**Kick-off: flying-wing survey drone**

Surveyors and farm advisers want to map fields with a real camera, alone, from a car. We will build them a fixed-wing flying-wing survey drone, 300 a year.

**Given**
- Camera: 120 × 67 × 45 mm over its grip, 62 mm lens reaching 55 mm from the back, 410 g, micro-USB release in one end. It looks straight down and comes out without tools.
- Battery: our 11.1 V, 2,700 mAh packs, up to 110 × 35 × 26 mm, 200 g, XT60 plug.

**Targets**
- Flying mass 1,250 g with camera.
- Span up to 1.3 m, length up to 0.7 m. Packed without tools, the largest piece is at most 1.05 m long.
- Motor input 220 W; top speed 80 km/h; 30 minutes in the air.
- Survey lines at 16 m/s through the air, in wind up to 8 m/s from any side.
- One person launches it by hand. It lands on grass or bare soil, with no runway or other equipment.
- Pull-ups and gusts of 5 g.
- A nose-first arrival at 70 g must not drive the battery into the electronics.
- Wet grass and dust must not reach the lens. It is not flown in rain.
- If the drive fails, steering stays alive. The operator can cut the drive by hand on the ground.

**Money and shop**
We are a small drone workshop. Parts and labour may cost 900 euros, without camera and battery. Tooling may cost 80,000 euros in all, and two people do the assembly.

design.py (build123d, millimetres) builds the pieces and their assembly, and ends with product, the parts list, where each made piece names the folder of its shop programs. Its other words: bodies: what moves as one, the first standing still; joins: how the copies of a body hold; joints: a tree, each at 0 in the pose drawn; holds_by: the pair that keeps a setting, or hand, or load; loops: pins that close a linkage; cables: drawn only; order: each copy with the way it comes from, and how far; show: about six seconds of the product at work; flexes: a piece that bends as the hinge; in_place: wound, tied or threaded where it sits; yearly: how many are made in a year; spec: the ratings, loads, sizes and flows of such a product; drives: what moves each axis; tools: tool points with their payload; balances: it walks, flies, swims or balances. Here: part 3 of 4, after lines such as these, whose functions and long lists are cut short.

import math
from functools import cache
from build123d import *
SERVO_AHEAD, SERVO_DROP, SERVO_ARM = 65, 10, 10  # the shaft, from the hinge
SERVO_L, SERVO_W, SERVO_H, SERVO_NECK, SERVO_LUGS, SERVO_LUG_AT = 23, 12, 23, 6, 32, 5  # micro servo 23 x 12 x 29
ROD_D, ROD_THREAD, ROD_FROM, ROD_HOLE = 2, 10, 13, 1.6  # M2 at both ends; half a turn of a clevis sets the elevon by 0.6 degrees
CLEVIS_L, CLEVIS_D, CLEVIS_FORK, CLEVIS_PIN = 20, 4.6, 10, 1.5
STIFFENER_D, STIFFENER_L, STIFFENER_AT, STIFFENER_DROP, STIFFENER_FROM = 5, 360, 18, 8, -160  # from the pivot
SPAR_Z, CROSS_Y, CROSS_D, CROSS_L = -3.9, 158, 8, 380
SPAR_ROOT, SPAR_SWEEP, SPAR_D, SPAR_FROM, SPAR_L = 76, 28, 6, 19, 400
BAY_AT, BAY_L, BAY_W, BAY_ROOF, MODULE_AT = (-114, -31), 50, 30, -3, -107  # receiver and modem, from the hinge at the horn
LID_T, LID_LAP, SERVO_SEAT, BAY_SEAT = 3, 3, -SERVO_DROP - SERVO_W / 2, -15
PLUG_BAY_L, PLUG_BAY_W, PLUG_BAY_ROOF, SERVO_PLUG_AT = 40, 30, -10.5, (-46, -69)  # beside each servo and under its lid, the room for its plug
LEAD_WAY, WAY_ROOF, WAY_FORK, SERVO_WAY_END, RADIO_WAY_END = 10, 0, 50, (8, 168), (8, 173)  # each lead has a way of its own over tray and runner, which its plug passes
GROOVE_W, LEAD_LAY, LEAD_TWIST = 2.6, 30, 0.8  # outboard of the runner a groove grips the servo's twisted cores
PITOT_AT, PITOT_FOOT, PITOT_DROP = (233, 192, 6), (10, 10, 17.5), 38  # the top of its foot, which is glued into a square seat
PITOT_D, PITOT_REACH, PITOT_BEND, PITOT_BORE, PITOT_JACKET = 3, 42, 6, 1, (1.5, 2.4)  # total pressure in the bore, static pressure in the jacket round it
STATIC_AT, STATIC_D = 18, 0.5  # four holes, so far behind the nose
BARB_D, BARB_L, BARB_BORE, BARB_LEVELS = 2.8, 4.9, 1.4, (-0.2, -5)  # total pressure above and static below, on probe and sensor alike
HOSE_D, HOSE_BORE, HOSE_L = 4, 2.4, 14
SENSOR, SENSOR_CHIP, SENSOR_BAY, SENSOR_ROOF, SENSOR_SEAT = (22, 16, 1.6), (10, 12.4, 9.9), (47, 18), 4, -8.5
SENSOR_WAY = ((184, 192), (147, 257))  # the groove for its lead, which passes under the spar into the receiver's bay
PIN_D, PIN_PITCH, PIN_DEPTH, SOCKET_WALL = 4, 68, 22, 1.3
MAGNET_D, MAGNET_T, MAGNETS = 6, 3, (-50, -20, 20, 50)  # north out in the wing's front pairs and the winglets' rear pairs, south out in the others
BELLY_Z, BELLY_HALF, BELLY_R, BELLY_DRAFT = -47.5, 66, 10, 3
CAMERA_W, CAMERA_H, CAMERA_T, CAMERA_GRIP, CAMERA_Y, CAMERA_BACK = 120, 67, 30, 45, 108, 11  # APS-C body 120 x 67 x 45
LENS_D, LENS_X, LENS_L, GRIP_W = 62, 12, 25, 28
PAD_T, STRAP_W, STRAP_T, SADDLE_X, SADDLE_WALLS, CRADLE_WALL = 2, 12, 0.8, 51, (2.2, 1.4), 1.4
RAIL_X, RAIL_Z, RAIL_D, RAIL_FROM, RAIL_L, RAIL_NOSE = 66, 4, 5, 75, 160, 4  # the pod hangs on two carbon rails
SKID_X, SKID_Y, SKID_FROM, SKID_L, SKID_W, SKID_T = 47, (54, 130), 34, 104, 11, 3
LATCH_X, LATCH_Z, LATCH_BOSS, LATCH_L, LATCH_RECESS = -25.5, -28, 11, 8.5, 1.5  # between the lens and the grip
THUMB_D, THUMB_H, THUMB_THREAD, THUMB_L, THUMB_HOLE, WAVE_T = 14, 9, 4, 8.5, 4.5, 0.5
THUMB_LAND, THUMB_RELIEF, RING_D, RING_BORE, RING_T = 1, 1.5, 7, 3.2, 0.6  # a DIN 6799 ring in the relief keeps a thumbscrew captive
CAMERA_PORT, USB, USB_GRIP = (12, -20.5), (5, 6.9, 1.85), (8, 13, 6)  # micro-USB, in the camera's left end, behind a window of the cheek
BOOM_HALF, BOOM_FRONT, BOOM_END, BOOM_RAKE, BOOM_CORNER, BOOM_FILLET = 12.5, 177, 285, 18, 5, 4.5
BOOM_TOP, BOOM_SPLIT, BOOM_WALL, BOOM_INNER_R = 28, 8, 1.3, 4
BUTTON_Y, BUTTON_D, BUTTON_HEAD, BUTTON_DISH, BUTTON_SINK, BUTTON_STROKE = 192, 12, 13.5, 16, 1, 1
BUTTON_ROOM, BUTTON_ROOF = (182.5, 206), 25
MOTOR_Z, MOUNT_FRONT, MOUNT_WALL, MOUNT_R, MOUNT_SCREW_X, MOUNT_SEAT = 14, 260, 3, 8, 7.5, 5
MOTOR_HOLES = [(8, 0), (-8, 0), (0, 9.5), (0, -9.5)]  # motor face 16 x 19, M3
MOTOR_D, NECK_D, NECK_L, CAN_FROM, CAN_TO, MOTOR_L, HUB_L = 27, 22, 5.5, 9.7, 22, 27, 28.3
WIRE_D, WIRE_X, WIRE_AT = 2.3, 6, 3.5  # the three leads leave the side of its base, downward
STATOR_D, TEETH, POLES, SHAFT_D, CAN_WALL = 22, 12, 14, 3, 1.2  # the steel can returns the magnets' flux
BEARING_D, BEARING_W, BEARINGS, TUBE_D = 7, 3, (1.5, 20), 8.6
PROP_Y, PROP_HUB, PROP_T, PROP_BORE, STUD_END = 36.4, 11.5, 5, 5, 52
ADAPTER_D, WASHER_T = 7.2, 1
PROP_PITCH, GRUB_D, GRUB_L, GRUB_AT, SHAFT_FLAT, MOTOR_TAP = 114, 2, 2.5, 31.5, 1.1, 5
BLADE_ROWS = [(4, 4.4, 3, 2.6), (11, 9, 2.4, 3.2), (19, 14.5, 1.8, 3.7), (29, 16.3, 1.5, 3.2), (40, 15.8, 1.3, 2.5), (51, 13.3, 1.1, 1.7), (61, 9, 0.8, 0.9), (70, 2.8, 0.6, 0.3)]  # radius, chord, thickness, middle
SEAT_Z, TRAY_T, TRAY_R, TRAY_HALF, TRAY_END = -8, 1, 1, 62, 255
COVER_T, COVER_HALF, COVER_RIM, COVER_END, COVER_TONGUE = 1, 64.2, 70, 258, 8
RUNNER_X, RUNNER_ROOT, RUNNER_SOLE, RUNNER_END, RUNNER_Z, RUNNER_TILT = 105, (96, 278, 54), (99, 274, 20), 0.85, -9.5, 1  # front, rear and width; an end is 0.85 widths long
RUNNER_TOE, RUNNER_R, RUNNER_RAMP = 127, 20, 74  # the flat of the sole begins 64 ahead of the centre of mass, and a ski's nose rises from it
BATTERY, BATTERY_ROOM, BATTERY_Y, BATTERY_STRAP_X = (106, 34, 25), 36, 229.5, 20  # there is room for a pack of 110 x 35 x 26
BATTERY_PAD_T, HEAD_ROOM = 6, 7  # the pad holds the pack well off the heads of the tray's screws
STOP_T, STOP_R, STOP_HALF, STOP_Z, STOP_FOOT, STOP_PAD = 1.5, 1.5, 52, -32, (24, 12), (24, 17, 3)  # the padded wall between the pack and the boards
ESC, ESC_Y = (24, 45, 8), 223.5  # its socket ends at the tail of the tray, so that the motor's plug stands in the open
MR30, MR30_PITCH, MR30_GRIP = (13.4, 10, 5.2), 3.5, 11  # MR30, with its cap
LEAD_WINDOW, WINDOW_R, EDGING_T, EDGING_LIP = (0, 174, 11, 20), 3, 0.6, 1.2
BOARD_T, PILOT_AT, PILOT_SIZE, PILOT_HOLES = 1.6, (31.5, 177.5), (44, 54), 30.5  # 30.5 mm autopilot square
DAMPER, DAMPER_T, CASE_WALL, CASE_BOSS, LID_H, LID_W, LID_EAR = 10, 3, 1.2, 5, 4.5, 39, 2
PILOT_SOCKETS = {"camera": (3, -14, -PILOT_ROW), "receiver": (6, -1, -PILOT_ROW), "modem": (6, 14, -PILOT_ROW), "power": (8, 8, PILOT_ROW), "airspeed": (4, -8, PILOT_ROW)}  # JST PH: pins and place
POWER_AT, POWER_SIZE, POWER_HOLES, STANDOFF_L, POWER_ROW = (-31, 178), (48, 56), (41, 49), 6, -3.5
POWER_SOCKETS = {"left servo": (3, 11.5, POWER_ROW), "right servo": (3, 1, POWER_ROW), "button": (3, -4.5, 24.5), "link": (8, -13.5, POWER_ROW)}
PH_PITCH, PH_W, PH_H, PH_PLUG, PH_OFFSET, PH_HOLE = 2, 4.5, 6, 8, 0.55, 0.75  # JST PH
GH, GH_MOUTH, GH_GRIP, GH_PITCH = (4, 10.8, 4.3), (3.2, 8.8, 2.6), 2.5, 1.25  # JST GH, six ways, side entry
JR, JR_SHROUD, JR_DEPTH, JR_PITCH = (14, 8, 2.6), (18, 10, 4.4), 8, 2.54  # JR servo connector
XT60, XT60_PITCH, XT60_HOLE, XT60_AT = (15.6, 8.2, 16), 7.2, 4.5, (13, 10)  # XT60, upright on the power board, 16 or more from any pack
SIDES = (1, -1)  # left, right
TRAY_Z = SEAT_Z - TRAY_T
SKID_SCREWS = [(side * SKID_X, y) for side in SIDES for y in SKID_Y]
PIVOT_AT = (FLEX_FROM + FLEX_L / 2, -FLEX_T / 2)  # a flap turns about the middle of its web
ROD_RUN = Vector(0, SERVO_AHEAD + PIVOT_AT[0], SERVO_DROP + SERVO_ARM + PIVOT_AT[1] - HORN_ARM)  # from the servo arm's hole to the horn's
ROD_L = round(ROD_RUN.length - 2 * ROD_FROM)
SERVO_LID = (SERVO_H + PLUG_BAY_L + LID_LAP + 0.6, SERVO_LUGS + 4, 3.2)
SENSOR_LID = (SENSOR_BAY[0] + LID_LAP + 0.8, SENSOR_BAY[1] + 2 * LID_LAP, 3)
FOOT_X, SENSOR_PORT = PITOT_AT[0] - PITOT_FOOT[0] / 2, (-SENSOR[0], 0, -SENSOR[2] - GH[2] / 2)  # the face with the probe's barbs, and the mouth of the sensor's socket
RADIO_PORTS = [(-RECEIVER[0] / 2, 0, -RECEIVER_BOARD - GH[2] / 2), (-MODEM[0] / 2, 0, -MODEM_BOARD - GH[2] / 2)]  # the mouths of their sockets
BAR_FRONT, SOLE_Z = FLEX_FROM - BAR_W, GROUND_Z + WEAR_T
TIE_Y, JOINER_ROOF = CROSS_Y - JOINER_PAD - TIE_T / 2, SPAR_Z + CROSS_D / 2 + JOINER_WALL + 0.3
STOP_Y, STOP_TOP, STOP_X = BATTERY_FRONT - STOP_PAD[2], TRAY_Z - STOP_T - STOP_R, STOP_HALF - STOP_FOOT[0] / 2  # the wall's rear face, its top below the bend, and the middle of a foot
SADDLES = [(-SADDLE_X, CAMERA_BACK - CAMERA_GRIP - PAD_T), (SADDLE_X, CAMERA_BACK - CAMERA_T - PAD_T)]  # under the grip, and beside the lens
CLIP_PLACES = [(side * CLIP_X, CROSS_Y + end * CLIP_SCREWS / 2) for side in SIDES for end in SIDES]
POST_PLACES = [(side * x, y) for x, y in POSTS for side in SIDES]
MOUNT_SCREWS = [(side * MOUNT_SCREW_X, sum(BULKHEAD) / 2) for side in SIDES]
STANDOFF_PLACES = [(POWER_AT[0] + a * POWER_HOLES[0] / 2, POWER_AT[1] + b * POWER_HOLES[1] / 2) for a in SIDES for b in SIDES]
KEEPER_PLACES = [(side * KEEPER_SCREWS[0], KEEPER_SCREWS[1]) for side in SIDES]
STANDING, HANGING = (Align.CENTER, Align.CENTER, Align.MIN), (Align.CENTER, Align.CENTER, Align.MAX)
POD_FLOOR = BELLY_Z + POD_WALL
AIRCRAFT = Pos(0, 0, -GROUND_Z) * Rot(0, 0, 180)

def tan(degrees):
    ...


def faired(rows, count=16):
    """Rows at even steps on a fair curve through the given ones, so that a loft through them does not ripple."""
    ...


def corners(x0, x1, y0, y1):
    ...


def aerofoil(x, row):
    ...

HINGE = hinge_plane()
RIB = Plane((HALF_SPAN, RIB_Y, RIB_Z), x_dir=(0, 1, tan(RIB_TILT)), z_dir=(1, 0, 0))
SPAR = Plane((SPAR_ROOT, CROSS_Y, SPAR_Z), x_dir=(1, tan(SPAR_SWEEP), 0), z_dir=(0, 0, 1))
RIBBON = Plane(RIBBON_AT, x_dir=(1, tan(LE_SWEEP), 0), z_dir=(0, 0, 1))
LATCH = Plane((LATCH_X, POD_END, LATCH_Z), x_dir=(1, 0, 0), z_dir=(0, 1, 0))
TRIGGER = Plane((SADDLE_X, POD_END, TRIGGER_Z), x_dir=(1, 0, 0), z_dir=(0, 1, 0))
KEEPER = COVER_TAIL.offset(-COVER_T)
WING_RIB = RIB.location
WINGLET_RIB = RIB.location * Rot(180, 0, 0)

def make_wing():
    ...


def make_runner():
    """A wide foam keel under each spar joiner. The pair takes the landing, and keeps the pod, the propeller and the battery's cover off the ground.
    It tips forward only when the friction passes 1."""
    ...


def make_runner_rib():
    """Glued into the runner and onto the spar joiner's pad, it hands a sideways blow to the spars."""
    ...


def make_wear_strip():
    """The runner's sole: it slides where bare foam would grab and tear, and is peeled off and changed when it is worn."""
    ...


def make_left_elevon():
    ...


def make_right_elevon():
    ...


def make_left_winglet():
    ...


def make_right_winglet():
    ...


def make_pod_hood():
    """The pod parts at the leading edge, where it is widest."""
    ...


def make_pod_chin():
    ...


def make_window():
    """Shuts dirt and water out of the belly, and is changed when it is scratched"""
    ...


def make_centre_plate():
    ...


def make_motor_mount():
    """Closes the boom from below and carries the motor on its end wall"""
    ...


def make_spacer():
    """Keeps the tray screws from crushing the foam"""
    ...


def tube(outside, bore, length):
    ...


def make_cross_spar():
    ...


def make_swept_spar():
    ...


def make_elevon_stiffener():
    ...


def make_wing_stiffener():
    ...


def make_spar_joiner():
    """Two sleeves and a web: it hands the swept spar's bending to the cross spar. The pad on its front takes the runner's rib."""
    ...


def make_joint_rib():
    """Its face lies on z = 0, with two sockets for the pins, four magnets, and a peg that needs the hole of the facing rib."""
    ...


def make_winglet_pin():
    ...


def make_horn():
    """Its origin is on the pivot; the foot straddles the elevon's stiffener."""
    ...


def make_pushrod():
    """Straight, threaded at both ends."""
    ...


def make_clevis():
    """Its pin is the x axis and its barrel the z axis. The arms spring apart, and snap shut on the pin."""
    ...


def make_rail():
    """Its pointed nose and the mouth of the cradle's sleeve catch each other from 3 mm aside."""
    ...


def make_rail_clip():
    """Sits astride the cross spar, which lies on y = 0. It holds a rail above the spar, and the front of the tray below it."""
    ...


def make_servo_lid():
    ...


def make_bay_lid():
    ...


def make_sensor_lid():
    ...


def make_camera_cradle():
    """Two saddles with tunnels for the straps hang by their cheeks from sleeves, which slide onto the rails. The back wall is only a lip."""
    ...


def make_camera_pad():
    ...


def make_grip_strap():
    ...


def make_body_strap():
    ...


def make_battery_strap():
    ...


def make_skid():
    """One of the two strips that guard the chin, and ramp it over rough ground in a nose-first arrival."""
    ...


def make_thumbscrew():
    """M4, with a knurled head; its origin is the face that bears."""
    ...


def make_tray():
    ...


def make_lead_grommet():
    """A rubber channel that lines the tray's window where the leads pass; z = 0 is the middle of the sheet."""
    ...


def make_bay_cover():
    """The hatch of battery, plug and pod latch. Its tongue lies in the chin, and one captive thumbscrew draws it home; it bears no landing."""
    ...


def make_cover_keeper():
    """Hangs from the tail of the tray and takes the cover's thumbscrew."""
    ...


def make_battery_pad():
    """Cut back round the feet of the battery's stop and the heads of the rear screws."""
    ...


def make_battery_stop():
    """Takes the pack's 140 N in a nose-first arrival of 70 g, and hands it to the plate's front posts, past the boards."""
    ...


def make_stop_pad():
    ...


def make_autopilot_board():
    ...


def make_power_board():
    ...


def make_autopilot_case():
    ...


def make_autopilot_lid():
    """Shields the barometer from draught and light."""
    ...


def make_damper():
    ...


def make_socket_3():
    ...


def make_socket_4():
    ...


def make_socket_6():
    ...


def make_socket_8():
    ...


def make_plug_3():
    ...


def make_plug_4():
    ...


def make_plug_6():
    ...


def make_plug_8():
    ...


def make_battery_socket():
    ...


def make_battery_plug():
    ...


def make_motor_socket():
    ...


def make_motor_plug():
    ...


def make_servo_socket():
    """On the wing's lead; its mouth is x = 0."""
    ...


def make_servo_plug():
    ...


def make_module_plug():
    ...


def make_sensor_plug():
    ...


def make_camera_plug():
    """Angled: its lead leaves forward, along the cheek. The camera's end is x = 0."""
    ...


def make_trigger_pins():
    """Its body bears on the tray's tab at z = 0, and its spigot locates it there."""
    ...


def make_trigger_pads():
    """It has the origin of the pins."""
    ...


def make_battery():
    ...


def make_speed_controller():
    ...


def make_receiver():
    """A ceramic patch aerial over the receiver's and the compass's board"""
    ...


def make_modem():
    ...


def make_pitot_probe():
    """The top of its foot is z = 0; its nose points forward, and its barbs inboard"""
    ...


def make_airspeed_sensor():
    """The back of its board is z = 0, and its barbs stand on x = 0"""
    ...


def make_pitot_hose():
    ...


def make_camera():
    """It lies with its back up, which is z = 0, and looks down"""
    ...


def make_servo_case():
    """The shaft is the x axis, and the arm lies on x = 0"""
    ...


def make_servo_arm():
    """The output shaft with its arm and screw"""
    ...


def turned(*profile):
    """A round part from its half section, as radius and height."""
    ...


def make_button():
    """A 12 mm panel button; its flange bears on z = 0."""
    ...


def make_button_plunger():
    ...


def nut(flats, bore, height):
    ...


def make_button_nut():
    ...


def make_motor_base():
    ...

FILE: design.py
def make_motor_stator():
    with BuildPart() as stator:
        with BuildSketch(Plane.XY.offset(CAN_FROM + 0.3)):
            Circle(STATOR_D / 2)
            Circle(STATOR_D / 2 - 0.8, mode=Mode.SUBTRACT)
            with PolarLocations(STATOR_D / 2, TEETH, 180 / TEETH):
                Rectangle(3, 1.4, mode=Mode.SUBTRACT)
            with PolarLocations(STATOR_D / 2 - 3.2, TEETH):
                Rectangle(5.6, 1.6)
            Circle(TUBE_D / 2 + 1.4)
            Circle(TUBE_D / 2, mode=Mode.SUBTRACT)
        extrude(amount=CAN_TO - CAN_FROM - 0.5)
    return stator.part


def make_motor_winding():
    middle, stack = (CAN_FROM + CAN_TO + 0.1) / 2, CAN_TO - CAN_FROM - 0.5
    with BuildPart() as coil:
        for radius, width in ((6.2, 2.9), (9.7, 4.6)):
            with BuildSketch(Plane.YZ.offset(radius)):
                with Locations((0, middle)):
                    RectangleRounded(width, stack + 3.2, 1.3)
        loft()
        with Locations((8, 0, middle)):
            Box(6, 1.6, stack, mode=Mode.SUBTRACT)
    with BuildPart() as winding:
        with PolarLocations(0, TEETH):
            add(coil.part)
        with Locations((0, 0, middle - stack / 2 - 1.5)):  # the links from coil to coil
            Torus(8.3, 0.7)
    return winding.part


def make_motor_can():
    return turned(*corners(MOTOR_D / 2 - CAN_WALL, MOTOR_D / 2, CAN_FROM, CAN_TO))


def make_motor_magnet():
    with BuildPart() as magnet:
        with BuildSketch(Plane.XZ):
            Polygon(*corners(STATOR_D / 2 + 0.3, MOTOR_D / 2 - CAN_WALL, CAN_FROM + 0.3, CAN_TO - 0.2), align=None)
        revolve(axis=Axis.Z, revolution_arc=0.8 * 360 / POLES)
    return magnet.part


def make_motor_cap():
    r, seat = MOTOR_D / 2, BEARINGS[1] + BEARING_W
    with BuildPart() as cap:
        add(turned((SHAFT_D / 2, seat), (2.1, seat), (2.1, seat + 1.3), (r - 2.8, seat + 1.3), (r - 1.3, CAN_TO), (r, CAN_TO), (r, CAN_TO + 2), (r - 4.5, MOTOR_L), (4.5, MOTOR_L), (4.5, HUB_L), (SHAFT_D / 2, HUB_L)))
        with PolarLocations(7.4, 5):  # cooling
            Hole(2)
    return cap.part


def make_motor_shaft():
    r, clip = SHAFT_D / 2, BEARINGS[0]
    with BuildPart() as shaft:
        add(turned((0, 0.1), (r, 0.1), (r, clip - 0.65), (1.15, clip - 0.65), (1.15, clip), (r, clip), (r, PROP_Y - 2.3), (r - 0.3, PROP_Y - 2), (0, PROP_Y - 2)))
        with Locations((0, SHAFT_FLAT, GRUB_AT)):
            Box(SHAFT_D, 1, GRUB_D + 1, align=(Align.CENTER, Align.MIN, Align.CENTER), mode=Mode.SUBTRACT)
    return shaft.part


def make_motor_clip():
    with BuildPart() as clip:
        with BuildSketch(Plane.XY.offset(BEARINGS[0] - 0.6)):
            Circle(2.6)
            Circle(1.15, mode=Mode.SUBTRACT)
            Rectangle(1.9, 3, align=(Align.CENTER, Align.MIN), mode=Mode.SUBTRACT)
        extrude(amount=0.6)
    return clip.part


def make_bearing_outer():  # 683
    return turned((2.2, 0.2), (2.9, 0.2), (2.9, 0), (BEARING_D / 2, 0), (BEARING_D / 2, BEARING_W), (2.9, BEARING_W), (2.9, BEARING_W - 0.2), (2.2, BEARING_W - 0.2))


def make_bearing_inner():
    return turned(*corners(SHAFT_D / 2, 2.15, 0, BEARING_W))


def make_prop_adapter():
    """A sleeve with an M5 stud; a grub screw on the shaft's flat drives it."""
    r, sleeve = PROP_BORE / 2, ADAPTER_D / 2
    with BuildPart() as adapter:
        add(turned((SHAFT_D / 2 + 0.02, HUB_L), (sleeve, HUB_L), (sleeve, PROP_Y - 1.5), (sleeve + 0.9, PROP_Y - 0.8), (sleeve + 0.9, PROP_Y), (r, PROP_Y), (r, STUD_END - 2),
                   (r - 0.5, STUD_END - 0.7), (r - 1.5, STUD_END), (0, STUD_END), (0, PROP_Y - 1.5), (SHAFT_D / 2 + 0.02, PROP_Y - 1.5)))
        with BuildSketch(Plane.XZ):
            with Locations((0, GRUB_AT)):
                Circle(GRUB_D / 2)
        extrude(amount=-ADAPTER_D, mode=Mode.SUBTRACT)
    return adapter.part


def make_propeller():
    """It pushes when it turns anticlockwise, seen from behind, which also draws its nut tight."""
    def section(radius, chord, thick, middle):
        angle = math.degrees(math.atan2(PROP_PITCH, 2 * math.pi * math.hypot(radius, PROP_HUB * 0.8)))  # the pitch eases toward the hub
        return Pos(radius, 0, middle) * Rot(180 - angle, 0, 0) * aerofoil(0, (-chord / 2, chord, 0, 0, thick, 0, 0.3, 0))

    with BuildPart() as blade:
        loft([section(*row) for row in faired(BLADE_ROWS)])
    with BuildPart() as propeller:
        Cylinder(PROP_HUB / 2, PROP_T, align=STANDING)
        with PolarLocations(0, 2):
            add(blade.part)
        Hole(PROP_BORE / 2 + 0.05)
    return propeller.part


# ================================================================ Standard parts
def screw(d, length, head):
    """A screw with a hexagon socket; head is the half section of its head, from the shank outward and round to the top."""
    top = head[-1][1]
    with BuildPart() as part:
        add(turned((0, -length), (d / 2 - 0.12 * d, -length), (d / 2, 0.12 * d - length), *head, (0, top)))
        with BuildSketch(Plane.XY.offset(top)):
            RegularPolygon(0.36 * d, 6)
        extrude(amount=-0.35 * d, mode=Mode.SUBTRACT)
    return part.part


def cap_screw(d, length):  # ISO 4762
    r = (d + 2.5 if d >= 3 else d + 2) / 2
    return screw(d, length, [(d / 2, 0), (r, 0), (r, 0.9 * d), (r - 0.08 * d, d)])


def button_screw(d, length):  # ISO 7380
    r = 0.95 * d
    return screw(d, length, [(d / 2, 0), (r, 0), (r, 0.08 * d), (0.86 * d, 0.22 * d), (0.65 * d, 0.43 * d), (0.4 * d, 0.55 * d)])


def tapping_screw(d, length):
    r, high = 0.95 * d, 0.83 * d
    with BuildPart() as part:
        add(turned((0, -length), (0.1 * d, -length), (d / 2, 0.8 * d - length), (d / 2, 0), (r, 0), (r, 0.48 * d), (0.63 * d, high), (0, high)))
        with Locations((0, 0, high)):
            Box(d, 0.22 * d, d / 2, align=HANGING, mode=Mode.SUBTRACT)
            Box(0.22 * d, d, d / 2, align=HANGING, mode=Mode.SUBTRACT)
    return part.part


def make_motor_screw():
    return cap_screw(3, 6)


def make_mount_screw():
    return cap_screw(2.5, 8)


def make_tray_screw():
    return button_screw(3, 16)


def make_stop_screw():
    return button_screw(3, 18)


def make_clip_screw():
    return button_screw(3, 5)


def make_board_screw():
    return button_screw(2.5, 6)


def make_skid_screw():
    return screw(3, 10, [(1.5, -1.86), (3.36, 0)])


def make_lid_screw():
    return tapping_screw(2.9, 9.5)


def make_keeper_screw():
    return tapping_screw(2.2, 6.5)


def make_grub_screw():  # ISO 4026
    return screw(GRUB_D, GRUB_L, [(GRUB_D / 2, 0)])


def make_prop_nut():  # ISO 7040
    with BuildPart() as lock_nut:
        add([nut(8, PROP_BORE, 4.7), turned((PROP_BORE / 2, 4.7), (3.75, 4.7), (3.2, 6.2), (PROP_BORE / 2, 6.2))])
    return lock_nut.part


def make_clevis_nut():  # ISO 4032
    return nut(4, ROD_D, 1.6)


def make_prop_washer():  # ISO 7089
    return tube(10, 5.3, WASHER_T)


def make_wave_washer():  # DIN 137, pressed flat
    return tube(9, 4.3, WAVE_T)


def make_retaining_ring():  # DIN 6799
    with BuildPart() as ring:
        with BuildSketch():
            Circle(RING_D / 2)
            Circle(RING_BORE / 2, mode=Mode.SUBTRACT)
            Rectangle(RING_D, 2.7, align=(Align.MIN, Align.CENTER), mode=Mode.SUBTRACT)
        extrude(amount=RING_T)
    return ring.part


def make_standoff():
    return tube(4.2, 2.5, STANDOFF_L)


def make_insert():
    return turned(*corners(1.5, 2, -4, 0))


def make_latch_insert():
    return turned(*corners(2, 2.5, -6, 0))


def make_magnet():
    with BuildPart() as magnet:
        Cylinder(MAGNET_D / 2, MAGNET_T, align=STANDING)
        chamfer(magnet.edges().filter_by(GeomType.CIRCLE), 0.15)
    return magnet.part


# ================================================================ Places; of each pair the left comes first
def mirrored(v):
    return Vector(-v.X, v.Y, v.Z)


def opposite(plane):
    """The right wing's counterpart of a plane on the left; its x runs the other way."""
    return Plane(mirrored(plane.origin), x_dir=-mirrored(plane.x_dir), z_dir=mirrored(plane.z_dir))


HINGES = {1: HINGE, -1: opposite(HINGE)}
OVER, TURN = Rot(0, 180, 0), Rot(0, 0, 180)


def at_hinge(side, u, v, w):
    return AIRCRAFT * HINGES[side].location * Pos(side * u, v, w)


def at_pivot(side, u, v, w):
    return at_hinge(side, u, v, w) * Pos(0, *PIVOT_AT)


def handed(side, turn):
    return turn if side < 0 else Location()


def pointing(point, way):
    return AIRCRAFT * Plane(point, z_dir=way).location


def hung(x, y, z):
    """Upside down under the tray."""
    return AIRCRAFT * Pos(x, y, z) * OVER


RIBS = [AIRCRAFT * WING_RIB, AIRCRAFT * opposite(RIB).location, AIRCRAFT * WINGLET_RIB, AIRCRAFT * opposite(RIB).location * Rot(180, 0, 0)]
RODS = [at_hinge(s, 0, -SERVO_AHEAD, -SERVO_DROP - SERVO_ARM) * Rot(math.degrees(math.atan2(ROD_RUN.Z, ROD_RUN.Y)), 0, 0) for s in SIDES]  # at the servo arm's hole, y along the rod
CLEVISES = [place * Pos(0, v, 0) * Rot(turn, 0, 0) for place in RODS for v, turn in ((0, -90), (ROD_RUN.length, 90))]  # at the servo and at the horn
MOTOR = AIRCRAFT * Plane((0, BOOM_END, MOTOR_Z), x_dir=(1, 0, 0), z_dir=(0, 1, 0)).location
CASE = hung(*PILOT_AT, TRAY_Z - DAMPER_T)
PILOT = CASE * Pos(0, 0, CASE_WALL + CASE_BOSS)
POWER = hung(*POWER_AT, SEAT_Z - STANDOFF_L)
SOCKETS = {name: card * Pos(x, y, BOARD_T) for card, sockets in ((PILOT, PILOT_SOCKETS), (POWER, POWER_SOCKETS)) for name, (_, x, y) in sockets.items()}
WAYS = {ways: [name for name, (pins, *_) in (PILOT_SOCKETS | POWER_SOCKETS).items() if pins == ways] for ways in (3, 4, 6, 8)}
INLET = POWER * Pos(*XT60_AT, BOARD_T)
LATCHES = [AIRCRAFT * LATCH.location, AIRCRAFT * KEEPER.location]  # of the pod and of the cover: the faces that are drawn up
THUMBSCREWS = [place * Pos(0, 0, sheet + WAVE_T) for place, sheet in zip(LATCHES, (TRAY_T, COVER_T))]
PHASES = AIRCRAFT * Pos(0, ESC_Y + ESC[1] / 2, SEAT_Z + ESC[2] / 2)
BUTTON = AIRCRAFT * Pos(0, BUTTON_Y, BOOM_TOP - BUTTON_SINK)
SQUARE = [(a * PILOT_HOLES / 2, b * PILOT_HOLES / 2) for a in SIDES for b in SIDES]
SERVO_LID_AT = (0.8 - SERVO_NECK - SERVO_LID[0] / 2, (SERVO_L - SERVO_W) / 2 - SERVO_AHEAD, SERVO_SEAT - LID_T)
SERVO_PLUGS = [at_hinge(s, *SERVO_PLUG_AT, PLUG_BAY_ROOF - JR_SHROUD[2] / 2) * handed(s, TURN) for s in SIDES]
MODULES = [at_hinge(s, MODULE_AT, BAY_AT[1], BAY_ROOF) * handed(s, TURN) for s in SIDES]  # receiver and modem, their sockets inboard
MODULE_PLUGS = [place * Pos(port) for place, port in zip(MODULES, RADIO_PORTS)]
PITOT, AIRSPEED = AIRCRAFT * Pos(PITOT_AT), AIRCRAFT * Pos(FOOT_X - HOSE_L - 1, PITOT_AT[1], SENSOR_ROOF)
SENSOR_PLUG = AIRSPEED * Pos(SENSOR_PORT)
CAMERA = AIRCRAFT * Pos(0, CAMERA_Y, CAMERA_BACK)
CAMERA_PLUG, CONTACTS = CAMERA * Pos(CAMERA_W / 2, *CAMERA_PORT), AIRCRAFT * TRIGGER.location

if __name__ == "__main__":
    assembly = Compound(children=[
        AIRCRAFT * make_wing(),  # Wing-1
        AIRCRAFT * make_left_elevon(),  # Left elevon-1
        AIRCRAFT * make_right_elevon(),  # Right elevon-1
        AIRCRAFT * make_left_winglet(),  # Left winglet-1
        AIRCRAFT * make_right_winglet(),  # Right winglet-1
        AIRCRAFT * make_pod_hood(),  # Pod hood-1
        AIRCRAFT * make_pod_chin(),  # Pod chin-1
        AIRCRAFT * make_centre_plate(),  # Centre plate-1
        BUTTON * make_button(),  # Arming button-1
        BUTTON * make_button_plunger(),  # Button plunger-1
        AIRCRAFT * Pos(0, BUTTON_Y, BUTTON_ROOF) * OVER * make_button_nut(),  # Button nut-1
        AIRCRAFT * make_motor_mount(),  # Motor mount-1
        *[hung(x, y, MOUNT_SEAT) * make_mount_screw() for x, y in MOUNT_SCREWS],  # Mount screw
        *[MOTOR * Pos(x, y, -MOUNT_WALL) * OVER * make_motor_screw() for x, y in MOTOR_HOLES],  # Motor screw
        MOTOR * make_motor_base(),  # Motor base-1
        MOTOR * make_motor_stator(),  # Motor stator-1
        MOTOR * make_motor_winding(),  # Motor winding-1
        *[MOTOR * Pos(0, 0, z) * make_bearing_outer() for z in BEARINGS],  # Motor bearing outer ring
        *[MOTOR * Pos(0, 0, z) * make_bearing_inner() for z in BEARINGS],  # Motor bearing inner ring
        MOTOR * make_motor_shaft(),  # Motor shaft-1
        MOTOR * make_motor_clip(),  # Motor circlip-1
        MOTOR * make_motor_cap(),  # Motor rotor cap-1
        MOTOR * make_motor_can(),  # Motor rotor can-1
        *[MOTOR * Rot(0, 0, k * 360 / POLES) * make_motor_magnet() for k in range(POLES)],  # Motor magnet
        MOTOR * make_prop_adapter(),  # Propeller adapter-1
        MOTOR * Pos(0, SHAFT_FLAT + GRUB_L, GRUB_AT) * Rot(-90, 0, 0) * make_grub_screw(),  # Grub screw-1
        MOTOR * Pos(0, 0, PROP_Y) * make_propeller(),  # Propeller-1
        MOTOR * Pos(0, 0, PROP_Y + PROP_T) * make_prop_washer(),  # Propeller washer-1
        MOTOR * Pos(0, 0, PROP_Y + PROP_T + WASHER_T) * Rot(0, 0, 30) * make_prop_nut(),  # Propeller nut-1
        pointing((-CROSS_L / 2, CROSS_Y, SPAR_Z), (1, 0, 0)) * make_cross_spar(),  # Cross spar-1
        *[AIRCRAFT * place * Pos(SPAR_FROM, 0, 0) * Rot(0, 90, 0) * make_swept_spar() for place in (SPAR.location, opposite(SPAR).location * TURN)],  # Swept spar
        *[AIRCRAFT * Pos(s * SPAR_ROOT, CROSS_Y, SPAR_Z) * handed(s, OVER) * make_spar_joiner() for s in SIDES],  # Spar joiner

        *[AIRCRAFT * place * make_wing_stiffener() for place in (RIBBON.location, opposite(RIBBON).location * TURN)],  # Wing stiffener
        *[place * make_joint_rib() for place in RIBS],  # Joint rib
        *[place * Pos(x, 0, -MAGNET_T) * make_magnet() for place in RIBS for x in MAGNETS],  # Magnet
        *[place * Pos(s * PIN_PITCH / 2, 0, -PIN_DEPTH) * make_winglet_pin() for place in RIBS[2:] for s in SIDES],  # Winglet pin
        *[pointing((s * RAIL_X, RAIL_FROM, RAIL_Z), (0, 1, 0)) * make_rail() for s in SIDES],  # Rail
        *[AIRCRAFT * Pos(0, CROSS_Y, 0) * handed(s, TURN) * make_rail_clip() for s in SIDES],  # Rail clip
        *[hung(x, y, SEAT_Z) * make_insert() for x, y in CLIP_PLACES],  # Clip insert
        *[AIRCRAFT * Pos(s * RUNNER_X, 0, 0) * make_runner() for s in SIDES],  # Runner
        *[AIRCRAFT * Pos(s * RUNNER_X, TIE_Y, 0) * make_runner_rib() for s in SIDES],  # Runner rib
        *[AIRCRAFT * Pos(s * RUNNER_X, RUNNER_TOE, SOLE_Z) * make_wear_strip() for s in SIDES],  # Wear strip
        *[at_pivot(s, STIFFENER_FROM, STIFFENER_AT, -STIFFENER_DROP) * Rot(0, s * 90, 0) * make_elevon_stiffener() for s in SIDES],  # Elevon stiffener
        *[at_pivot(s, 0, 0, 0) * make_horn() for s in SIDES],  # Horn
        *[at_hinge(s, 0, -SERVO_AHEAD, -SERVO_DROP) * handed(s, OVER) * make_servo_case() for s in SIDES],  # Servo case
        *[at_hinge(s, 0, -SERVO_AHEAD, -SERVO_DROP) * handed(s, TURN) * make_servo_arm() for s in SIDES],  # Servo arm
        *[place * Pos(0, (ROD_RUN.length + ROD_L) / 2, 0) * Rot(90, 0, 0) * make_pushrod() for place in RODS],  # Pushrod
        *[place * make_clevis() for place in CLEVISES],  # Clevis
        *[place * Pos(0, 0, CLEVIS_L) * make_clevis_nut() for place in CLEVISES],  # Clevis nut
        *[place * make_servo_socket() for place in SERVO_PLUGS],  # Servo socket
        *[place * make_servo_plug() for place in SERVO_PLUGS],  # Servo plug
        *[at_hinge(s, *SERVO_LID_AT) * make_servo_lid() for s in SIDES],  # Servo lid
        MODULES[0] * make_receiver(),  # Satellite receiver-1
        MODULES[1] * make_modem(),  # Radio modem-1
        *[place * make_module_plug() for place in MODULE_PLUGS],  # Module plug
        *[at_hinge(s, *BAY_AT, BAY_SEAT - LID_T) * make_bay_lid() for s in SIDES],  # Bay lid
        PITOT * make_pitot_probe(),  # Pitot probe-1
        *[pointing((FOOT_X - 0.5, PITOT_AT[1], z), (-1, 0, 0)) * make_pitot_hose() for z in BARB_LEVELS],  # Pitot hose
        AIRSPEED * make_airspeed_sensor(),  # Airspeed sensor-1
        SENSOR_PLUG * make_sensor_plug(),  # Sensor plug-1
        AIRCRAFT * Pos(FOOT_X - SENSOR_LID[0] / 2, PITOT_AT[1], SENSOR_SEAT - LID_T) * make_sensor_lid(),  # Sensor lid-1
        *[AIRCRAFT * Pos(x, y, SEAT_Z) * make_spacer() for x, y in POST_PLACES],  # Spacer
        AIRCRAFT * make_tray(),  # Tray-1
        *[hung(x, y, TRAY_Z) * make_tray_screw() for x, y in POST_PLACES[2:]],  # Tray screw
        AIRCRAFT * make_battery_stop(),  # Battery stop-1
        *[AIRCRAFT * Pos(k * STOP_X, STOP_Y, STOP_Z + STOP_PAD[1] / 2) * Rot(-90, 0, 0) * make_stop_pad() for k in (-1, 0, 1)],  # Stop pad
        *[hung(x, y, TRAY_Z - STOP_T) * make_stop_screw() for x, y in POST_PLACES[:2]],  # Stop screw
        CONTACTS * make_trigger_pins(),  # Trigger pins-1
        *[hung(x, y, TRAY_Z) * make_clip_screw() for x, y in CLIP_PLACES],  # Clip screw
        *[hung(x, y, SEAT_Z) * make_standoff() for x, y in STANDOFF_PLACES],  # Standoff
        AIRCRAFT * Pos(0, ESC_Y, SEAT_Z) * make_speed_controller(),  # Speed controller-1
        PHASES * make_motor_socket(),  # Motor socket-1
        PHASES * make_motor_plug(),  # Motor plug-1
        AIRCRAFT * Pos(*LEAD_WINDOW[:2], SEAT_Z - TRAY_T / 2) * make_lead_grommet(),  # Lead grommet-1
        POWER * make_power_board(),  # Power board-1
        *[hung(x, y, SEAT_Z - STANDOFF_L - BOARD_T) * make_board_screw() for x, y in STANDOFF_PLACES],  # Board screw
        *[CASE * Pos(x, y, -DAMPER_T) * make_damper() for x, y in SQUARE],  # Damping pad
        CASE * make_autopilot_case(),  # Autopilot case-1
        PILOT * make_autopilot_board(),  # Autopilot board-1
        PILOT * Pos(0, 0, BOARD_T) * make_autopilot_lid(),  # Autopilot lid-1
        *[PILOT * Pos(x, y, BOARD_T + LID_EAR) * make_lid_screw() for x, y in SQUARE],  # Lid screw
        *[SOCKETS[name] * make_socket_3() for name in WAYS[3]],  # Socket 3-way
        *[SOCKETS[name] * make_socket_4() for name in WAYS[4]],  # Socket 4-way
        *[SOCKETS[name] * make_socket_6() for name in WAYS[6]],  # Socket 6-way
        *[SOCKETS[name] * make_socket_8() for name in WAYS[8]],  # Socket 8-way
        *[SOCKETS[name] * make_plug_3() for name in WAYS[3]],  # Plug 3-way
        *[SOCKETS[name] * make_plug_4() for name in WAYS[4]],  # Plug 4-way
        *[SOCKETS[name] * make_plug_6() for name in WAYS[6]],  # Plug 6-way
        *[SOCKETS[name] * make_plug_8() for name in WAYS[8]],  # Plug 8-way
        INLET * make_battery_socket(),  # Battery socket-1
        INLET * make_battery_plug(),  # Battery plug-1
        hung(0, BATTERY_Y, TRAY_Z) * make_battery_pad(),  # Battery pad-1
        AIRCRAFT * Pos(0, BATTERY_Y, TRAY_Z - BATTERY_PAD_T) * make_battery(),  # Battery-1
        *[AIRCRAFT * Pos(s * BATTERY_STRAP_X, BATTERY_Y, SEAT_Z) * make_battery_strap() for s in SIDES],  # Battery strap
        AIRCRAFT * make_bay_cover(),  # Bay cover-1
        AIRCRAFT * make_cover_keeper(),  # Cover keeper-1
        *[AIRCRAFT * Pos(x, y, SEAT_Z) * make_keeper_screw() for x, y in KEEPER_PLACES],  # Keeper screw
        AIRCRAFT * Pos(LENS_X, CAMERA_Y, POD_FLOOR) * make_window(),  # Window-1
        AIRCRAFT * make_camera_cradle(),  # Camera cradle-1
        *[hung(x, y, POD_FLOOR) * make_insert() for x, y in SKID_SCREWS],  # Skid insert
        *[AIRCRAFT * Pos(x, CAMERA_Y, deck) * make_camera_pad() for x, deck in SADDLES],  # Camera pad
        CONTACTS * make_trigger_pads(),  # Trigger pads-1
        CAMERA * make_camera(),  # Camera-1
        CAMERA_PLUG * make_camera_plug(),  # Camera plug-1
        AIRCRAFT * Pos(-SADDLE_X, CAMERA_Y, CAMERA_BACK) * make_grip_strap(),  # Grip strap-1
        AIRCRAFT * Pos(SADDLE_X, CAMERA_Y, CAMERA_BACK) * make_body_strap(),  # Body strap-1
        *[AIRCRAFT * Pos(s * SKID_X, SKID_FROM, BELLY_Z) * make_skid() for s in SIDES],  # Belly skid
        *[hung(x, y, BELLY_Z - SKID_T) * make_skid_screw() for x, y in SKID_SCREWS],  # Skid screw
        *[place * Pos(0, 0, -LATCH_RECESS) * make_latch_insert() for place in LATCHES],  # Latch insert
        *[place * Pos(0, 0, -WAVE_T) * make_wave_washer() for place in THUMBSCREWS],  # Wave washer
        *[place * make_thumbscrew() for place in THUMBSCREWS],  # Thumbscrew
        *[place * Pos(0, 0, -THUMB_LAND - THUMB_RELIEF) * Rot(0, 0, -90) * make_retaining_ring() for place in THUMBSCREWS],  # Retaining ring
    ])


# ================================================================ The product
def xyz(v):
    return [round(c, 4) for c in v]


def spot(place, *point):
    return (place * Pos(*point)).position


def way(place, *direction):
    return (spot(place, *direction) - place.position).normalized()


def air(*point):
    return spot(AIRCRAFT, *point)


def copies(name, count, first=1):
    return [f"{name}-{k}" for k in range(first, first + count)]


def made(folder, material, finish, **more):
    return {"folder": folder, "material": material, "finish": finish, **more}


def bought(name, material, finish, grams, **more):
    return {"bought": name, "material": material, "finish": finish, "grams": grams, **more}


def thread(male, d, pitch, start, end):
    return {"male": male, "d": d, "pitch": pitch, "from": list(start), "to": list(end)}


def put(names, direction, travel=40):
    return {"put": [names] if isinstance(names, str) else names, "from": xyz(direction), "travel": travel}


def group(name, first, *steps):
    return {"group": name, "steps": [{"put": [first]}, *steps]}


def cable(d, colour, points):
    """A lead that runs straight from point to point, and bends round each at three diameters."""
    legs = [(b - a).normalized() for a, b in zip(points, points[1:])]
    through = [(points[0], legs[0])]
    for corner, before, after in zip(points[1:], legs, legs[1:]):
        reach = max(1, 3 * d * tan(before.get_angle(after) / 2))
        through += [(corner - before * reach, before), (corner + after * reach, after)]
    return {"d": d, "finish": f"{colour} rubber", "through": [["airframe", xyz(p), xyz(w)] for p, w in (*through, (points[-1], legs[-1]))]}


UP, DOWN, AFT, AHEAD, LEFT, RIGHT = (way(AIRCRAFT, *d) for d in ((0, 0, 1), (0, 0, -1), (0, 1, 0), (0, -1, 0), (1, 0, 0), (-1, 0, 0)))
FOAM, BLACK, SILVER, GOLD, CARBON = "#2f2e32 plastic", "#1c1c1e plastic", "aluminium", "brass", "#151517 plastic"
MOTOR_UNIT = "brushless outrunner motor 2212, 2200 rpm/V, 11.1 V 220 W, laminated stator, N42SH magnets"
SERVO_UNIT = "digital metal-gear micro servo 23 x 12 x 29, 5 V, 0.45 N m, 1.2 A stalled"
BUTTON_UNIT = "push button 12 mm, push on and push off, with lamp"
ROTOR = ["Motor shaft-1", "Motor circlip-1", "Motor rotor cap-1", "Motor rotor can-1", *copies("Motor magnet", POLES), *copies("Motor bearing inner ring", 2)]
STATOR = ["Motor base-1", "Motor stator-1", "Motor winding-1", *copies("Motor bearing outer ring", 2)]
WINGS = [(1, 1, "left", "Left"), (2, -1, "right", "Right")]  # number of the copy, side and its names


def into(place, rise):
    """The last leg of a lead, straight up into a plug or a pad."""
    return [place + DOWN * rise, place]


def plug(name, rise, x=0):
    return into(spot(SOCKETS[name], x, 0, PH_PLUG), rise)


def pad(at, rise, height=0):
    return into(spot(POWER, *at, BOARD_T + height), rise)


def in_wing(side, *points):
    return [at_hinge(side, *p).position for p in points]


def in_belly(*points):
    return [air(*p) for p in points]


def twisted(start, end, k):
    """Core k of three that are laid round each other."""
    run = end - start
    axis, quarters = Plane(start, x_dir=run.cross(UP), z_dir=run).location, 4 * round(run.length / LEAD_LAY)
    return [spot(axis * Rot(0, 0, 90 * (n + 1) + 120 * k), LEAD_TWIST, 0, run.length * n / quarters) for n in range(quarters + 1)]


def servo_lead(side, socket, *onward):
    """Pulse, 5 V and ground: in a loop from the servo to its plug, then twisted from the socket to the tray's window."""
    (u, v), w, case = SERVO_PLUG_AT, PLUG_BAY_ROOF - JR_SHROUD[2] / 2, -SERVO_NECK - SERVO_H
    tail, = in_wing(side, (u - JR_SHROUD[0], v, w))
    run = air(side * SERVO_WAY_END[0], SERVO_WAY_END[1], -3) - tail
    for k, colour in zip((-1, 0, 1), ("orange", "red", "brown")):
        pin = v - k * JR_PITCH
        loop = [(*at, w + k) for at in ((case, -51), (-62, -51), (-62, -58), (case - 6, -58), (case - 6, pin))]
        yield cable(1, colour, in_wing(side, *loop, (u + JR[0] - JR_DEPTH, pin, w)))
        down = [p + (AHEAD + DOWN * 0.7) * k for p in in_belly((side * 0.8, 166.2, -4), *onward)]
        cores = twisted(tail + run.normalized() * 4, tail + run - run.normalized() * 8, side * k)
        yield cable(1, colour, in_wing(side, (u - JR_SHROUD[0], pin, w)) + cores + down + plug(socket, 4 + 0.7 * k, k * PH_PITCH))


def radio_lead(side, socket, rise):
    leaving = [spot(MODULE_PLUGS[SIDES.index(side)], -GH_GRIP - run, 0, 0) for run in (0, 3)] + in_wing(side, (BAY_AT[0] - BAY_L / 2 + 2, BAY_AT[1], -11.5))
    return cable(2.4, "grey", leaving + in_belly((side * 3.3, 170.5, -1.5), (side * 3.3, 170.5, -34)) + plug(socket, rise))


def airspeed_lead():
    """Along its groove, under the spar and the servo's lead, then with the receiver's lead through its way and the tray's window."""
    start, end = (Vector(at) for at in SENSOR_WAY)
    plug_z = SENSOR_ROOF + SENSOR_PORT[2]
    groove = [start + (end - start).normalized() * run + (0, 0, z) for run, z in ((0, plug_z), (20, -8.8), (50, -7), (68, -3), (84, -4.5))]
    onward = [(122, 252, -5.8), (60, 213, -5.8), (20, 185.5, -2), (3.6, 174.3, -2), (3.6, 174.3, -34), (36, 184, -34)]
    return cable(2, "yellow", [spot(SENSOR_PLUG, -GH_GRIP, 0, 0)] + in_belly(*groove, *onward) + plug("airspeed", 6.2))


def phase_lead(colour, k):
    """From the motor's plug up into the motor's base, in a bight under the mount that lets the plug be drawn."""
    x, y, z, tail = WIRE_X + k * WIRE_D, BOOM_END + WIRE_AT, -12, MR30[1] + MR30_GRIP
    leaving = [spot(PHASES, k * MR30_PITCH, tail + run, 0) for run in (0, 4)]
    return cable(WIRE_D, colour, leaving + in_belly((x, y - 11, z), (x, y, z), (x, y, MOTOR_Z - TUBE_D / 2 - 1)))


def battery_lead(colour, pole, *onward):
    return cable(2.8, colour, pad(pole, 8.6, 1.5 * XT60[2])[::-1] + in_belly(*onward))


def controller_lead(d, colour, x, y, depth, end):
    """Forward from the speed controller, and down through the tray's window."""
    return cable(d, colour, in_belly((x, ESC_FRONT, -3), (x, y, -3), (x, y, SEAT_Z - STANDOFF_L - BOARD_T - depth)) + pad(end, depth))


ESC_FRONT = ESC_Y - ESC[1] / 2
SOCKET_COPIES = {name: f"{ways}-way-{k}" for ways, names in WAYS.items() for k, name in enumerate(names, 1)}
PILOT_SOCKET_COPIES, POWER_SOCKET_COPIES = ([f"Socket {SOCKET_COPIES[name]}" for name in sockets] for sockets in (PILOT_SOCKETS, POWER_SOCKETS))
TAIL_WAY = way(LATCHES[1], 0, 0, 1)
PITOT_MOUTHS = [(0, 1 - PITOT_REACH, -PITOT_DROP), (sum(PITOT_JACKET) / 4, STATIC_AT - PITOT_REACH, -PITOT_DROP)]  # inside its nose and its static holes

product = {
    "name": "Flying-wing survey drone",
    "yearly": 300,
    "balances": True,
    "pieces": {
        # The foam of wing, elevons, winglets, runners and lids is EPP, and that of the pads is EVA
        "Wing": made("wing", "foam", FOAM),
        "Left elevon": made("left_elevon", "foam", FOAM),
        "Right elevon": made("right_elevon", "foam", FOAM),
        "Left winglet": made("left_winglet", "foam", FOAM),
        "Right winglet": made("right_winglet", "foam", FOAM),
        "Runner": made("runner", "foam", FOAM),
        "Runner rib": made("runner_rib", "PC", BLACK),
        "Wear strip": made("wear_strip", "PC", BLACK),
        "Pod hood": made("pod_hood", "ABS", "#242427 plastic"),
        "Pod chin": made("pod_chin", "ABS", "#242427 plastic"),
        "Centre plate": made("centre_plate", "aluminium 6061-T6", SILVER),
        "Motor mount": made("motor_mount", "aluminium 7075-T6", SILVER),
        "Spacer": made("spacer", "aluminium 6061-T6", SILVER),
        "Thumbscrew": made("thumbscrew", "aluminium 7075-T6", SILVER, threads=[thread(True, THUMB_THREAD, 0.7, (0, 0, -THUMB_LAND - THUMB_RELIEF), (0, 0, -THUMB_L))]),
        "Tray": made("tray", "aluminium 5052-H32", SILVER),
        "Battery stop": made("battery_stop", "aluminium 5052-H32", SILVER),
        "Bay cover": made("bay_cover", "PC", BLACK),
        "Belly skid": made("belly_skid", "PP", BLACK),
        "Camera cradle": made("camera_cradle", "PA12", "#55565a plastic"),
        "Spar joiner": made("spar_joiner", "PA12", "#55565a plastic"),
        "Joint rib": made("joint_rib", "PA12", "#55565a plastic"),
        "Horn": made("horn", "PC", BLACK),
        "Autopilot case": made("autopilot_case", "PA12", "#55565a plastic"),
        "Autopilot lid": made("autopilot_lid", "PA12", "#55565a plastic"),
        "Rail clip": made("rail_clip", "PA12", "#55565a plastic"),
        "Cover keeper": made("cover_keeper", "PA12", "#55565a plastic"),
        "Pushrod": made("pushrod", "stainless steel 304", "stainless steel", threads=[
            thread(True, ROD_D, 0.4, (0, 0, start), (0, 0, start + ROD_THREAD)) for start in (0, ROD_L - ROD_THREAD)]),
        "Servo lid": made("servo_lid", "foam", FOAM),
        "Bay lid": made("bay_lid", "foam", FOAM),
        "Sensor lid": made("sensor_lid", "foam", FOAM),
        "Camera pad": made("camera_pad", "foam", BLACK),
        "Battery pad": made("battery_pad", "foam", BLACK),
        "Stop pad": made("stop_pad", "foam", BLACK),
        "Damping pad": made("damping_pad", "foam", "#3c6fb0 plastic"),
        "Autopilot board": made("autopilot_board", "FR4", "#1d6b3a plastic"),
        "Power board": made("power_board", "FR4", "#1d6b3a plastic"),
        "Cross spar": bought("pultruded carbon fibre tube 8 x 6 x 380", "carbon fibre", CARBON, 12.5),
        "Swept spar": bought("pultruded carbon fibre tube 6 x 4 x 400", "carbon fibre", CARBON, 9.4),
        "Elevon stiffener": bought("pultruded carbon fibre tube 5 x 4 x 360", "carbon fibre", CARBON, 3.9),
        "Wing stiffener": bought("pultruded carbon fibre strip 4 x 1 x 370", "carbon fibre", CARBON, 2.2),
        "Winglet pin": bought("pultruded carbon fibre rod 4 x 43", "carbon fibre", CARBON, 0.8),
        "Rail": bought("pultruded carbon fibre rod 5 x 160", "carbon fibre", CARBON, 4.7),
        "Clevis": bought("nylon snap clevis M2, pin 1.5", "PA6", BLACK, 0.3, flexible=True, threads=[thread(False, ROD_D, 0.4, (0, 0, CLEVIS_L), (0, 0, CLEVIS_FORK))]),
        "Window": bought("coated optical window 50 x 1, toughened", "glass", "clear", 4.9),
        "Motor base": bought(MOTOR_UNIT, "aluminium", GOLD, 8.5, threads=[thread(False, 3, 0.5, (x, y, 0), (x, y, MOTOR_TAP)) for x, y in MOTOR_HOLES]),
        "Motor stator": bought(MOTOR_UNIT, "electrical steel M270-35A", "steel", 15),
        "Motor winding": bought(MOTOR_UNIT, "copper", "copper", 8),
        "Motor bearing outer ring": bought(MOTOR_UNIT, "steel", "steel", 0.35),
        "Motor bearing inner ring": bought(MOTOR_UNIT, "steel", "steel", 0.15),
        "Motor shaft": bought(MOTOR_UNIT, "steel", "steel", 1.9),
        "Motor circlip": bought(MOTOR_UNIT, "steel", "blackened steel", 0.06),
        "Motor rotor cap": bought(MOTOR_UNIT, "aluminium", GOLD, 3.5),
        "Motor rotor can": bought(MOTOR_UNIT, "steel", "black paint", 9.4),
        "Motor magnet": bought(MOTOR_UNIT, "steel", "chrome", 0.37),
        "Propeller adapter": bought("propeller adapter, 3 mm shaft to M5", "aluminium", SILVER, 1.6, threads=[
            thread(True, PROP_BORE, 0.8, (0, 0, PROP_Y + 2), (0, 0, STUD_END - 2)), thread(False, GRUB_D, 0.4, (0, ADAPTER_D / 2, GRUB_AT), (0, SHAFT_D / 2, GRUB_AT))]),
        "Propeller": bought("two-blade pusher propeller 5.5 x 4.5 in (140 x 114), glass-filled nylon", "PA6-GF30", "#4a4a4d plastic", 4),
        "Servo case": bought(SERVO_UNIT, "ABS", BLACK, 12),
        "Servo arm": bought(SERVO_UNIT, "PA6", "white plastic", 1),
        "Arming button": bought(BUTTON_UNIT, "aluminium", "black paint", 3.5, threads=[thread(True, BUTTON_D, 0.75, (0, 0, -1), (0, 0, -14))]),
        "Button plunger": bought(BUTTON_UNIT, "stainless steel 304", "stainless steel", 0.5),
        "Button nut": bought("panel nut M12 x 0.75", "brass", "chrome", 1.2, threads=[thread(False, BUTTON_D, 0.75, (0, 0, 0), (0, 0, 2.5))]),

        "Speed controller": bought("brushless speed controller 30 A, 11.1 V, with brake and cut-off on signal loss", "FR4", "#b3261e plastic", 20),
        "Battery": bought("lithium-polymer battery 3S 11.1 V 2700 mAh with protection board and thermistor", "lithium polymer", "#2a3f9d plastic", 200),
        "Camera": bought("24 MP APS-C camera 120 x 67 x 45 with 16 mm lens", "ABS", BLACK, 410),
        "Satellite receiver": bought("GNSS receiver module 28 x 28 with compass, 5 V 0.3 W", "FR4", "#c9b79c plastic", 12),
        "Radio modem": bought("long-range radio modem 868 MHz 33 x 21, 5 V 1 W", "FR4", "steel", 8),
        "Pitot probe": bought("pitot-static probe 3 mm, L-shaped, 42 long, with foot and two hose barbs", "aluminium", SILVER, 5.3),
        "Airspeed sensor": bought("airspeed sensor module 22 x 16, MS4525DO differential pressure 6.9 kPa, I2C at 3.3 V, 5 V 0.025 W", "FR4", "#1d6b3a plastic", 3.5),
        "Pitot hose": bought("silicone hose 4 x 2.4, 14 long", "silicone", "white rubber", 0.13),
        "Socket 3-way": bought("connector JST B3B-PH-K, 2 A", "PA6", "white plastic", 0.2),
        "Socket 4-way": bought("connector JST B4B-PH-K, 2 A", "PA6", "white plastic", 0.25),
        "Socket 6-way": bought("connector JST B6B-PH-K, 2 A", "PA6", "white plastic", 0.35),
        "Socket 8-way": bought("connector JST B8B-PH-K, 2 A", "PA6", "white plastic", 0.45),
        "Plug 3-way": bought("connector JST PHR-3 with crimped contacts", "PA6", "#e8e2cf plastic", 0.2),
        "Plug 4-way": bought("connector JST PHR-4 with crimped contacts", "PA6", "#e8e2cf plastic", 0.25),
        "Plug 6-way": bought("connector JST PHR-6 with crimped contacts", "PA6", "#e8e2cf plastic", 0.35),
        "Plug 8-way": bought("connector JST PHR-8 with crimped contacts", "PA6", "#e8e2cf plastic", 0.45),
        "Battery socket": bought("connector XT60 male, board-mounted, 30 A", "PA6", "yellow plastic", 3.3),
        "Battery plug": bought("connector XT60 female, 30 A", "PA6", "yellow plastic", 3.3),
        "Motor socket": bought("connector MR30 female, board-mounted, 3 poles, 15 A, 30 A peak", "PA6", "yellow plastic", 1.2),
        "Motor plug": bought("connector MR30 male, 3 poles, 15 A, 30 A peak", "PA6", "yellow plastic", 1.2),
        "Servo socket": bought("connector JR servo type, 3 shrouded pins, 3 A", "PA6", BLACK, 0.6),
        "Servo plug": bought("connector JR servo type, 3 crimped contacts, 3 A", "PA6", BLACK, 0.3),
        "Module plug": bought("connector JST GHR-06V-S with crimped contacts", "PA6", "#e8e2cf plastic", 0.2),
        "Sensor plug": bought("connector JST GHR-04V-S with crimped contacts", "PA6", "#e8e2cf plastic", 0.15),
        "Trigger pins": bought("connector with 3 spring-loaded pins, pitch 2.54, stroke 2, 1 A", "PA6", BLACK, 0.6),
        "Trigger pads": bought("connector with 3 gold-plated target pads, pitch 2.54, 1 A", "PA6", BLACK, 0.4),
        "Camera plug": bought("connector micro-USB, angled, for the camera's remote release", "PVC", BLACK, 1.2),
        "Lead grommet": bought("rubber grommet edging for 1 mm sheet, 57 long", "rubber", "black rubber", 0.2),
        "Battery strap": bought("hook-and-loop strap 12 x 200", "fabric", "black fabric", 1.2),
        "Grip strap": bought("hook-and-loop strap 12 x 280", "fabric", "black fabric", 1.7),
        "Body strap": bought("hook-and-loop strap 12 x 250", "fabric", "black fabric", 1.5),
        # The machine screws are bought with a nylon locking patch, and the grub screw is set in thread-locker
        "Motor screw": {"bought": "ISO4762 M3x6"},
        "Mount screw": {"bought": "ISO4762 M2.5x8"},
        "Tray screw": {"bought": "ISO7380 M3x16"},
        "Stop screw": {"bought": "ISO7380 M3x18"},
        "Clip screw": {"bought": "ISO7380 M3x5"},
        "Board screw": {"bought": "ISO7380 M2.5x6"},
        "Skid screw": {"bought": "ISO10642 M3x10"},
        "Lid screw": {"bought": "TAPPING 2.9x9.5"},
        "Keeper screw": {"bought": "TAPPING 2.2x6.5"},
        "Grub screw": {"bought": "ISO4026 M2x2.5"},
        "Clevis nut": {"bought": "ISO4032 M2"},
        "Propeller washer": {"bought": "ISO7089 M5"},
        "Propeller nut": {"bought": "ISO7040 M5"},
        "Wave washer": {"bought": "DIN137 M4"},
        "Retaining ring": {"bought": "DIN6799 3.2"},
        "Standoff": {"bought": "STANDOFF M2.5x6"},
        "Skid insert": {"bought": "INSERT M3x4"},
        "Clip insert": {"bought": "INSERT M3x4"},
        "Latch insert": {"bought": "INSERT M4x6"},
        "Magnet": {"bought": "MAGNET 6x3"},
    },
    "bodies": {
        "airframe": ["Wing-1"],
        "propeller": [*ROTOR, "Propeller adapter-1", "Grub screw-1", "Propeller-1", "Propeller washer-1", "Propeller nut-1"],
        "button": ["Button plunger-1"],
        **{f"{name} elevon": [f"{Name} elevon-1", f"Elevon stiffener-{k}", f"Horn-{k}"] for k, _, name, Name in WINGS},
        **{f"{name} servo arm": [f"Servo arm-{k}"] for k, _, name, _ in WINGS},
        **{f"{name} pushrod": [f"Pushrod-{k}", *copies("Clevis", 2, 2 * k - 1), *copies("Clevis nut", 2, 2 * k - 1)] for k, _, name, _ in WINGS},
    },
    # Glue is also the peelable cement of servos, pitot probe, lids and wear strips, and the double-sided tape of pads, window, servo sockets, receiver, modem, airspeed sensor and speed controller
    # Press is also the heat-setting of the inserts and the grip of a plug or a hose that pulls off by hand, and tie is a hook-and-loop strap drawn tight
    "joins": [
        ["Cross spar-1", "Wing-1", "glue"], ["Pod hood-1", "Pod chin-1", "glue"], ["Window-1", "Pod chin-1", "glue"],
        *([a, b, "glue"] for k, _, _, Name in WINGS for a, b in (
            (f"Swept spar-{k}", "Wing-1"), (f"Swept spar-{k}", f"Spar joiner-{k}"), ("Cross spar-1", f"Spar joiner-{k}"), (f"Wing stiffener-{k}", "Wing-1"),
            (f"Joint rib-{k}", "Wing-1"), (f"Joint rib-{k + 2}", f"{Name} winglet-1"), (f"{Name} elevon-1", "Wing-1"), (f"Servo socket-{k}", "Wing-1"),
            (f"Elevon stiffener-{k}", f"{Name} elevon-1"), (f"Horn-{k}", f"{Name} elevon-1"), (f"Servo case-{k}", "Wing-1"), (f"Servo lid-{k}", "Wing-1"), (f"Bay lid-{k}", "Wing-1"),
            (f"Camera pad-{k}", "Camera cradle-1"), (f"Rail-{k}", "Wing-1"), (f"Rail-{k}", f"Rail clip-{k}"), (f"Rail clip-{k}", "Cross spar-1"),
            (f"Runner-{k}", "Wing-1"), (f"Runner rib-{k}", f"Runner-{k}"), (f"Runner rib-{k}", f"Spar joiner-{k}"), (f"Wear strip-{k}", f"Runner-{k}"))),
        *([f"Magnet-{k + 1}", f"Joint rib-{k // 4 + 1}", "glue"] for k in range(16)),
        *([f"Magnet-{k}", f"Magnet-{k + 8}", "magnet"] for k in range(1, 9)),
        *([f"Winglet pin-{k + 1}", f"Joint rib-{k // 2 + 3}", "glue"] for k in range(4)),
        ["Satellite receiver-1", "Wing-1", "glue"], ["Radio modem-1", "Wing-1", "glue"],
        *([part, "Wing-1", "glue"] for part in ("Pitot probe-1", "Airspeed sensor-1", "Sensor lid-1")), ["Sensor plug-1", "Airspeed sensor-1", "press"],
        *([hose, end, "press"] for hose in copies("Pitot hose", 2) for end in ("Pitot probe-1", "Airspeed sensor-1")),
        ["Speed controller-1", "Tray-1", "glue"], ["Battery pad-1", "Tray-1", "glue"],
        *([pad_, "Battery stop-1", "glue"] for pad_ in copies("Stop pad", 3)),
        ["Trigger pins-1", "Tray-1", "glue"], ["Trigger pads-1", "Camera cradle-1", "glue"], ["Camera plug-1", "Camera-1", "press"],
        *([f"Servo plug-{k}", f"Servo socket-{k}", "press"] for k in (1, 2)), ["Module plug-1", "Satellite receiver-1", "press"], ["Module plug-2", "Radio modem-1", "press"],
        *([part, "Tray-1", "press"] for part in copies("Standoff", 4)),
        *([pad_, other, "glue"] for pad_ in copies("Damping pad", 4) for other in ("Tray-1", "Autopilot case-1")),
        *([insert, "Camera cradle-1", "press"] for insert in copies("Skid insert", 4) + ["Latch insert-1"]),
        *([f"Clip insert-{k + 1}", f"Rail clip-{k // 2 + 1}", "press"] for k in range(4)), ["Latch insert-2", "Cover keeper-1", "press"],
        *([socket, "Autopilot board-1", "solder"] for socket in PILOT_SOCKET_COPIES),
        *([socket, "Power board-1", "solder"] for socket in POWER_SOCKET_COPIES + ["Battery socket-1"]),
        *([f"Plug {copy}", f"Socket {copy}", "press"] for copy in SOCKET_COPIES.values()),
        ["Battery plug-1", "Battery socket-1", "press"], ["Motor plug-1", "Motor socket-1", "press"], ["Motor socket-1", "Speed controller-1", "solder"],
        *([band, load, "tie"] for band in copies("Battery strap", 2) for load in ("Battery-1", "Tray-1")),
        *([band, load, "tie"] for band in ("Grip strap-1", "Body strap-1") for load in ("Camera-1", "Camera cradle-1")),
    ],
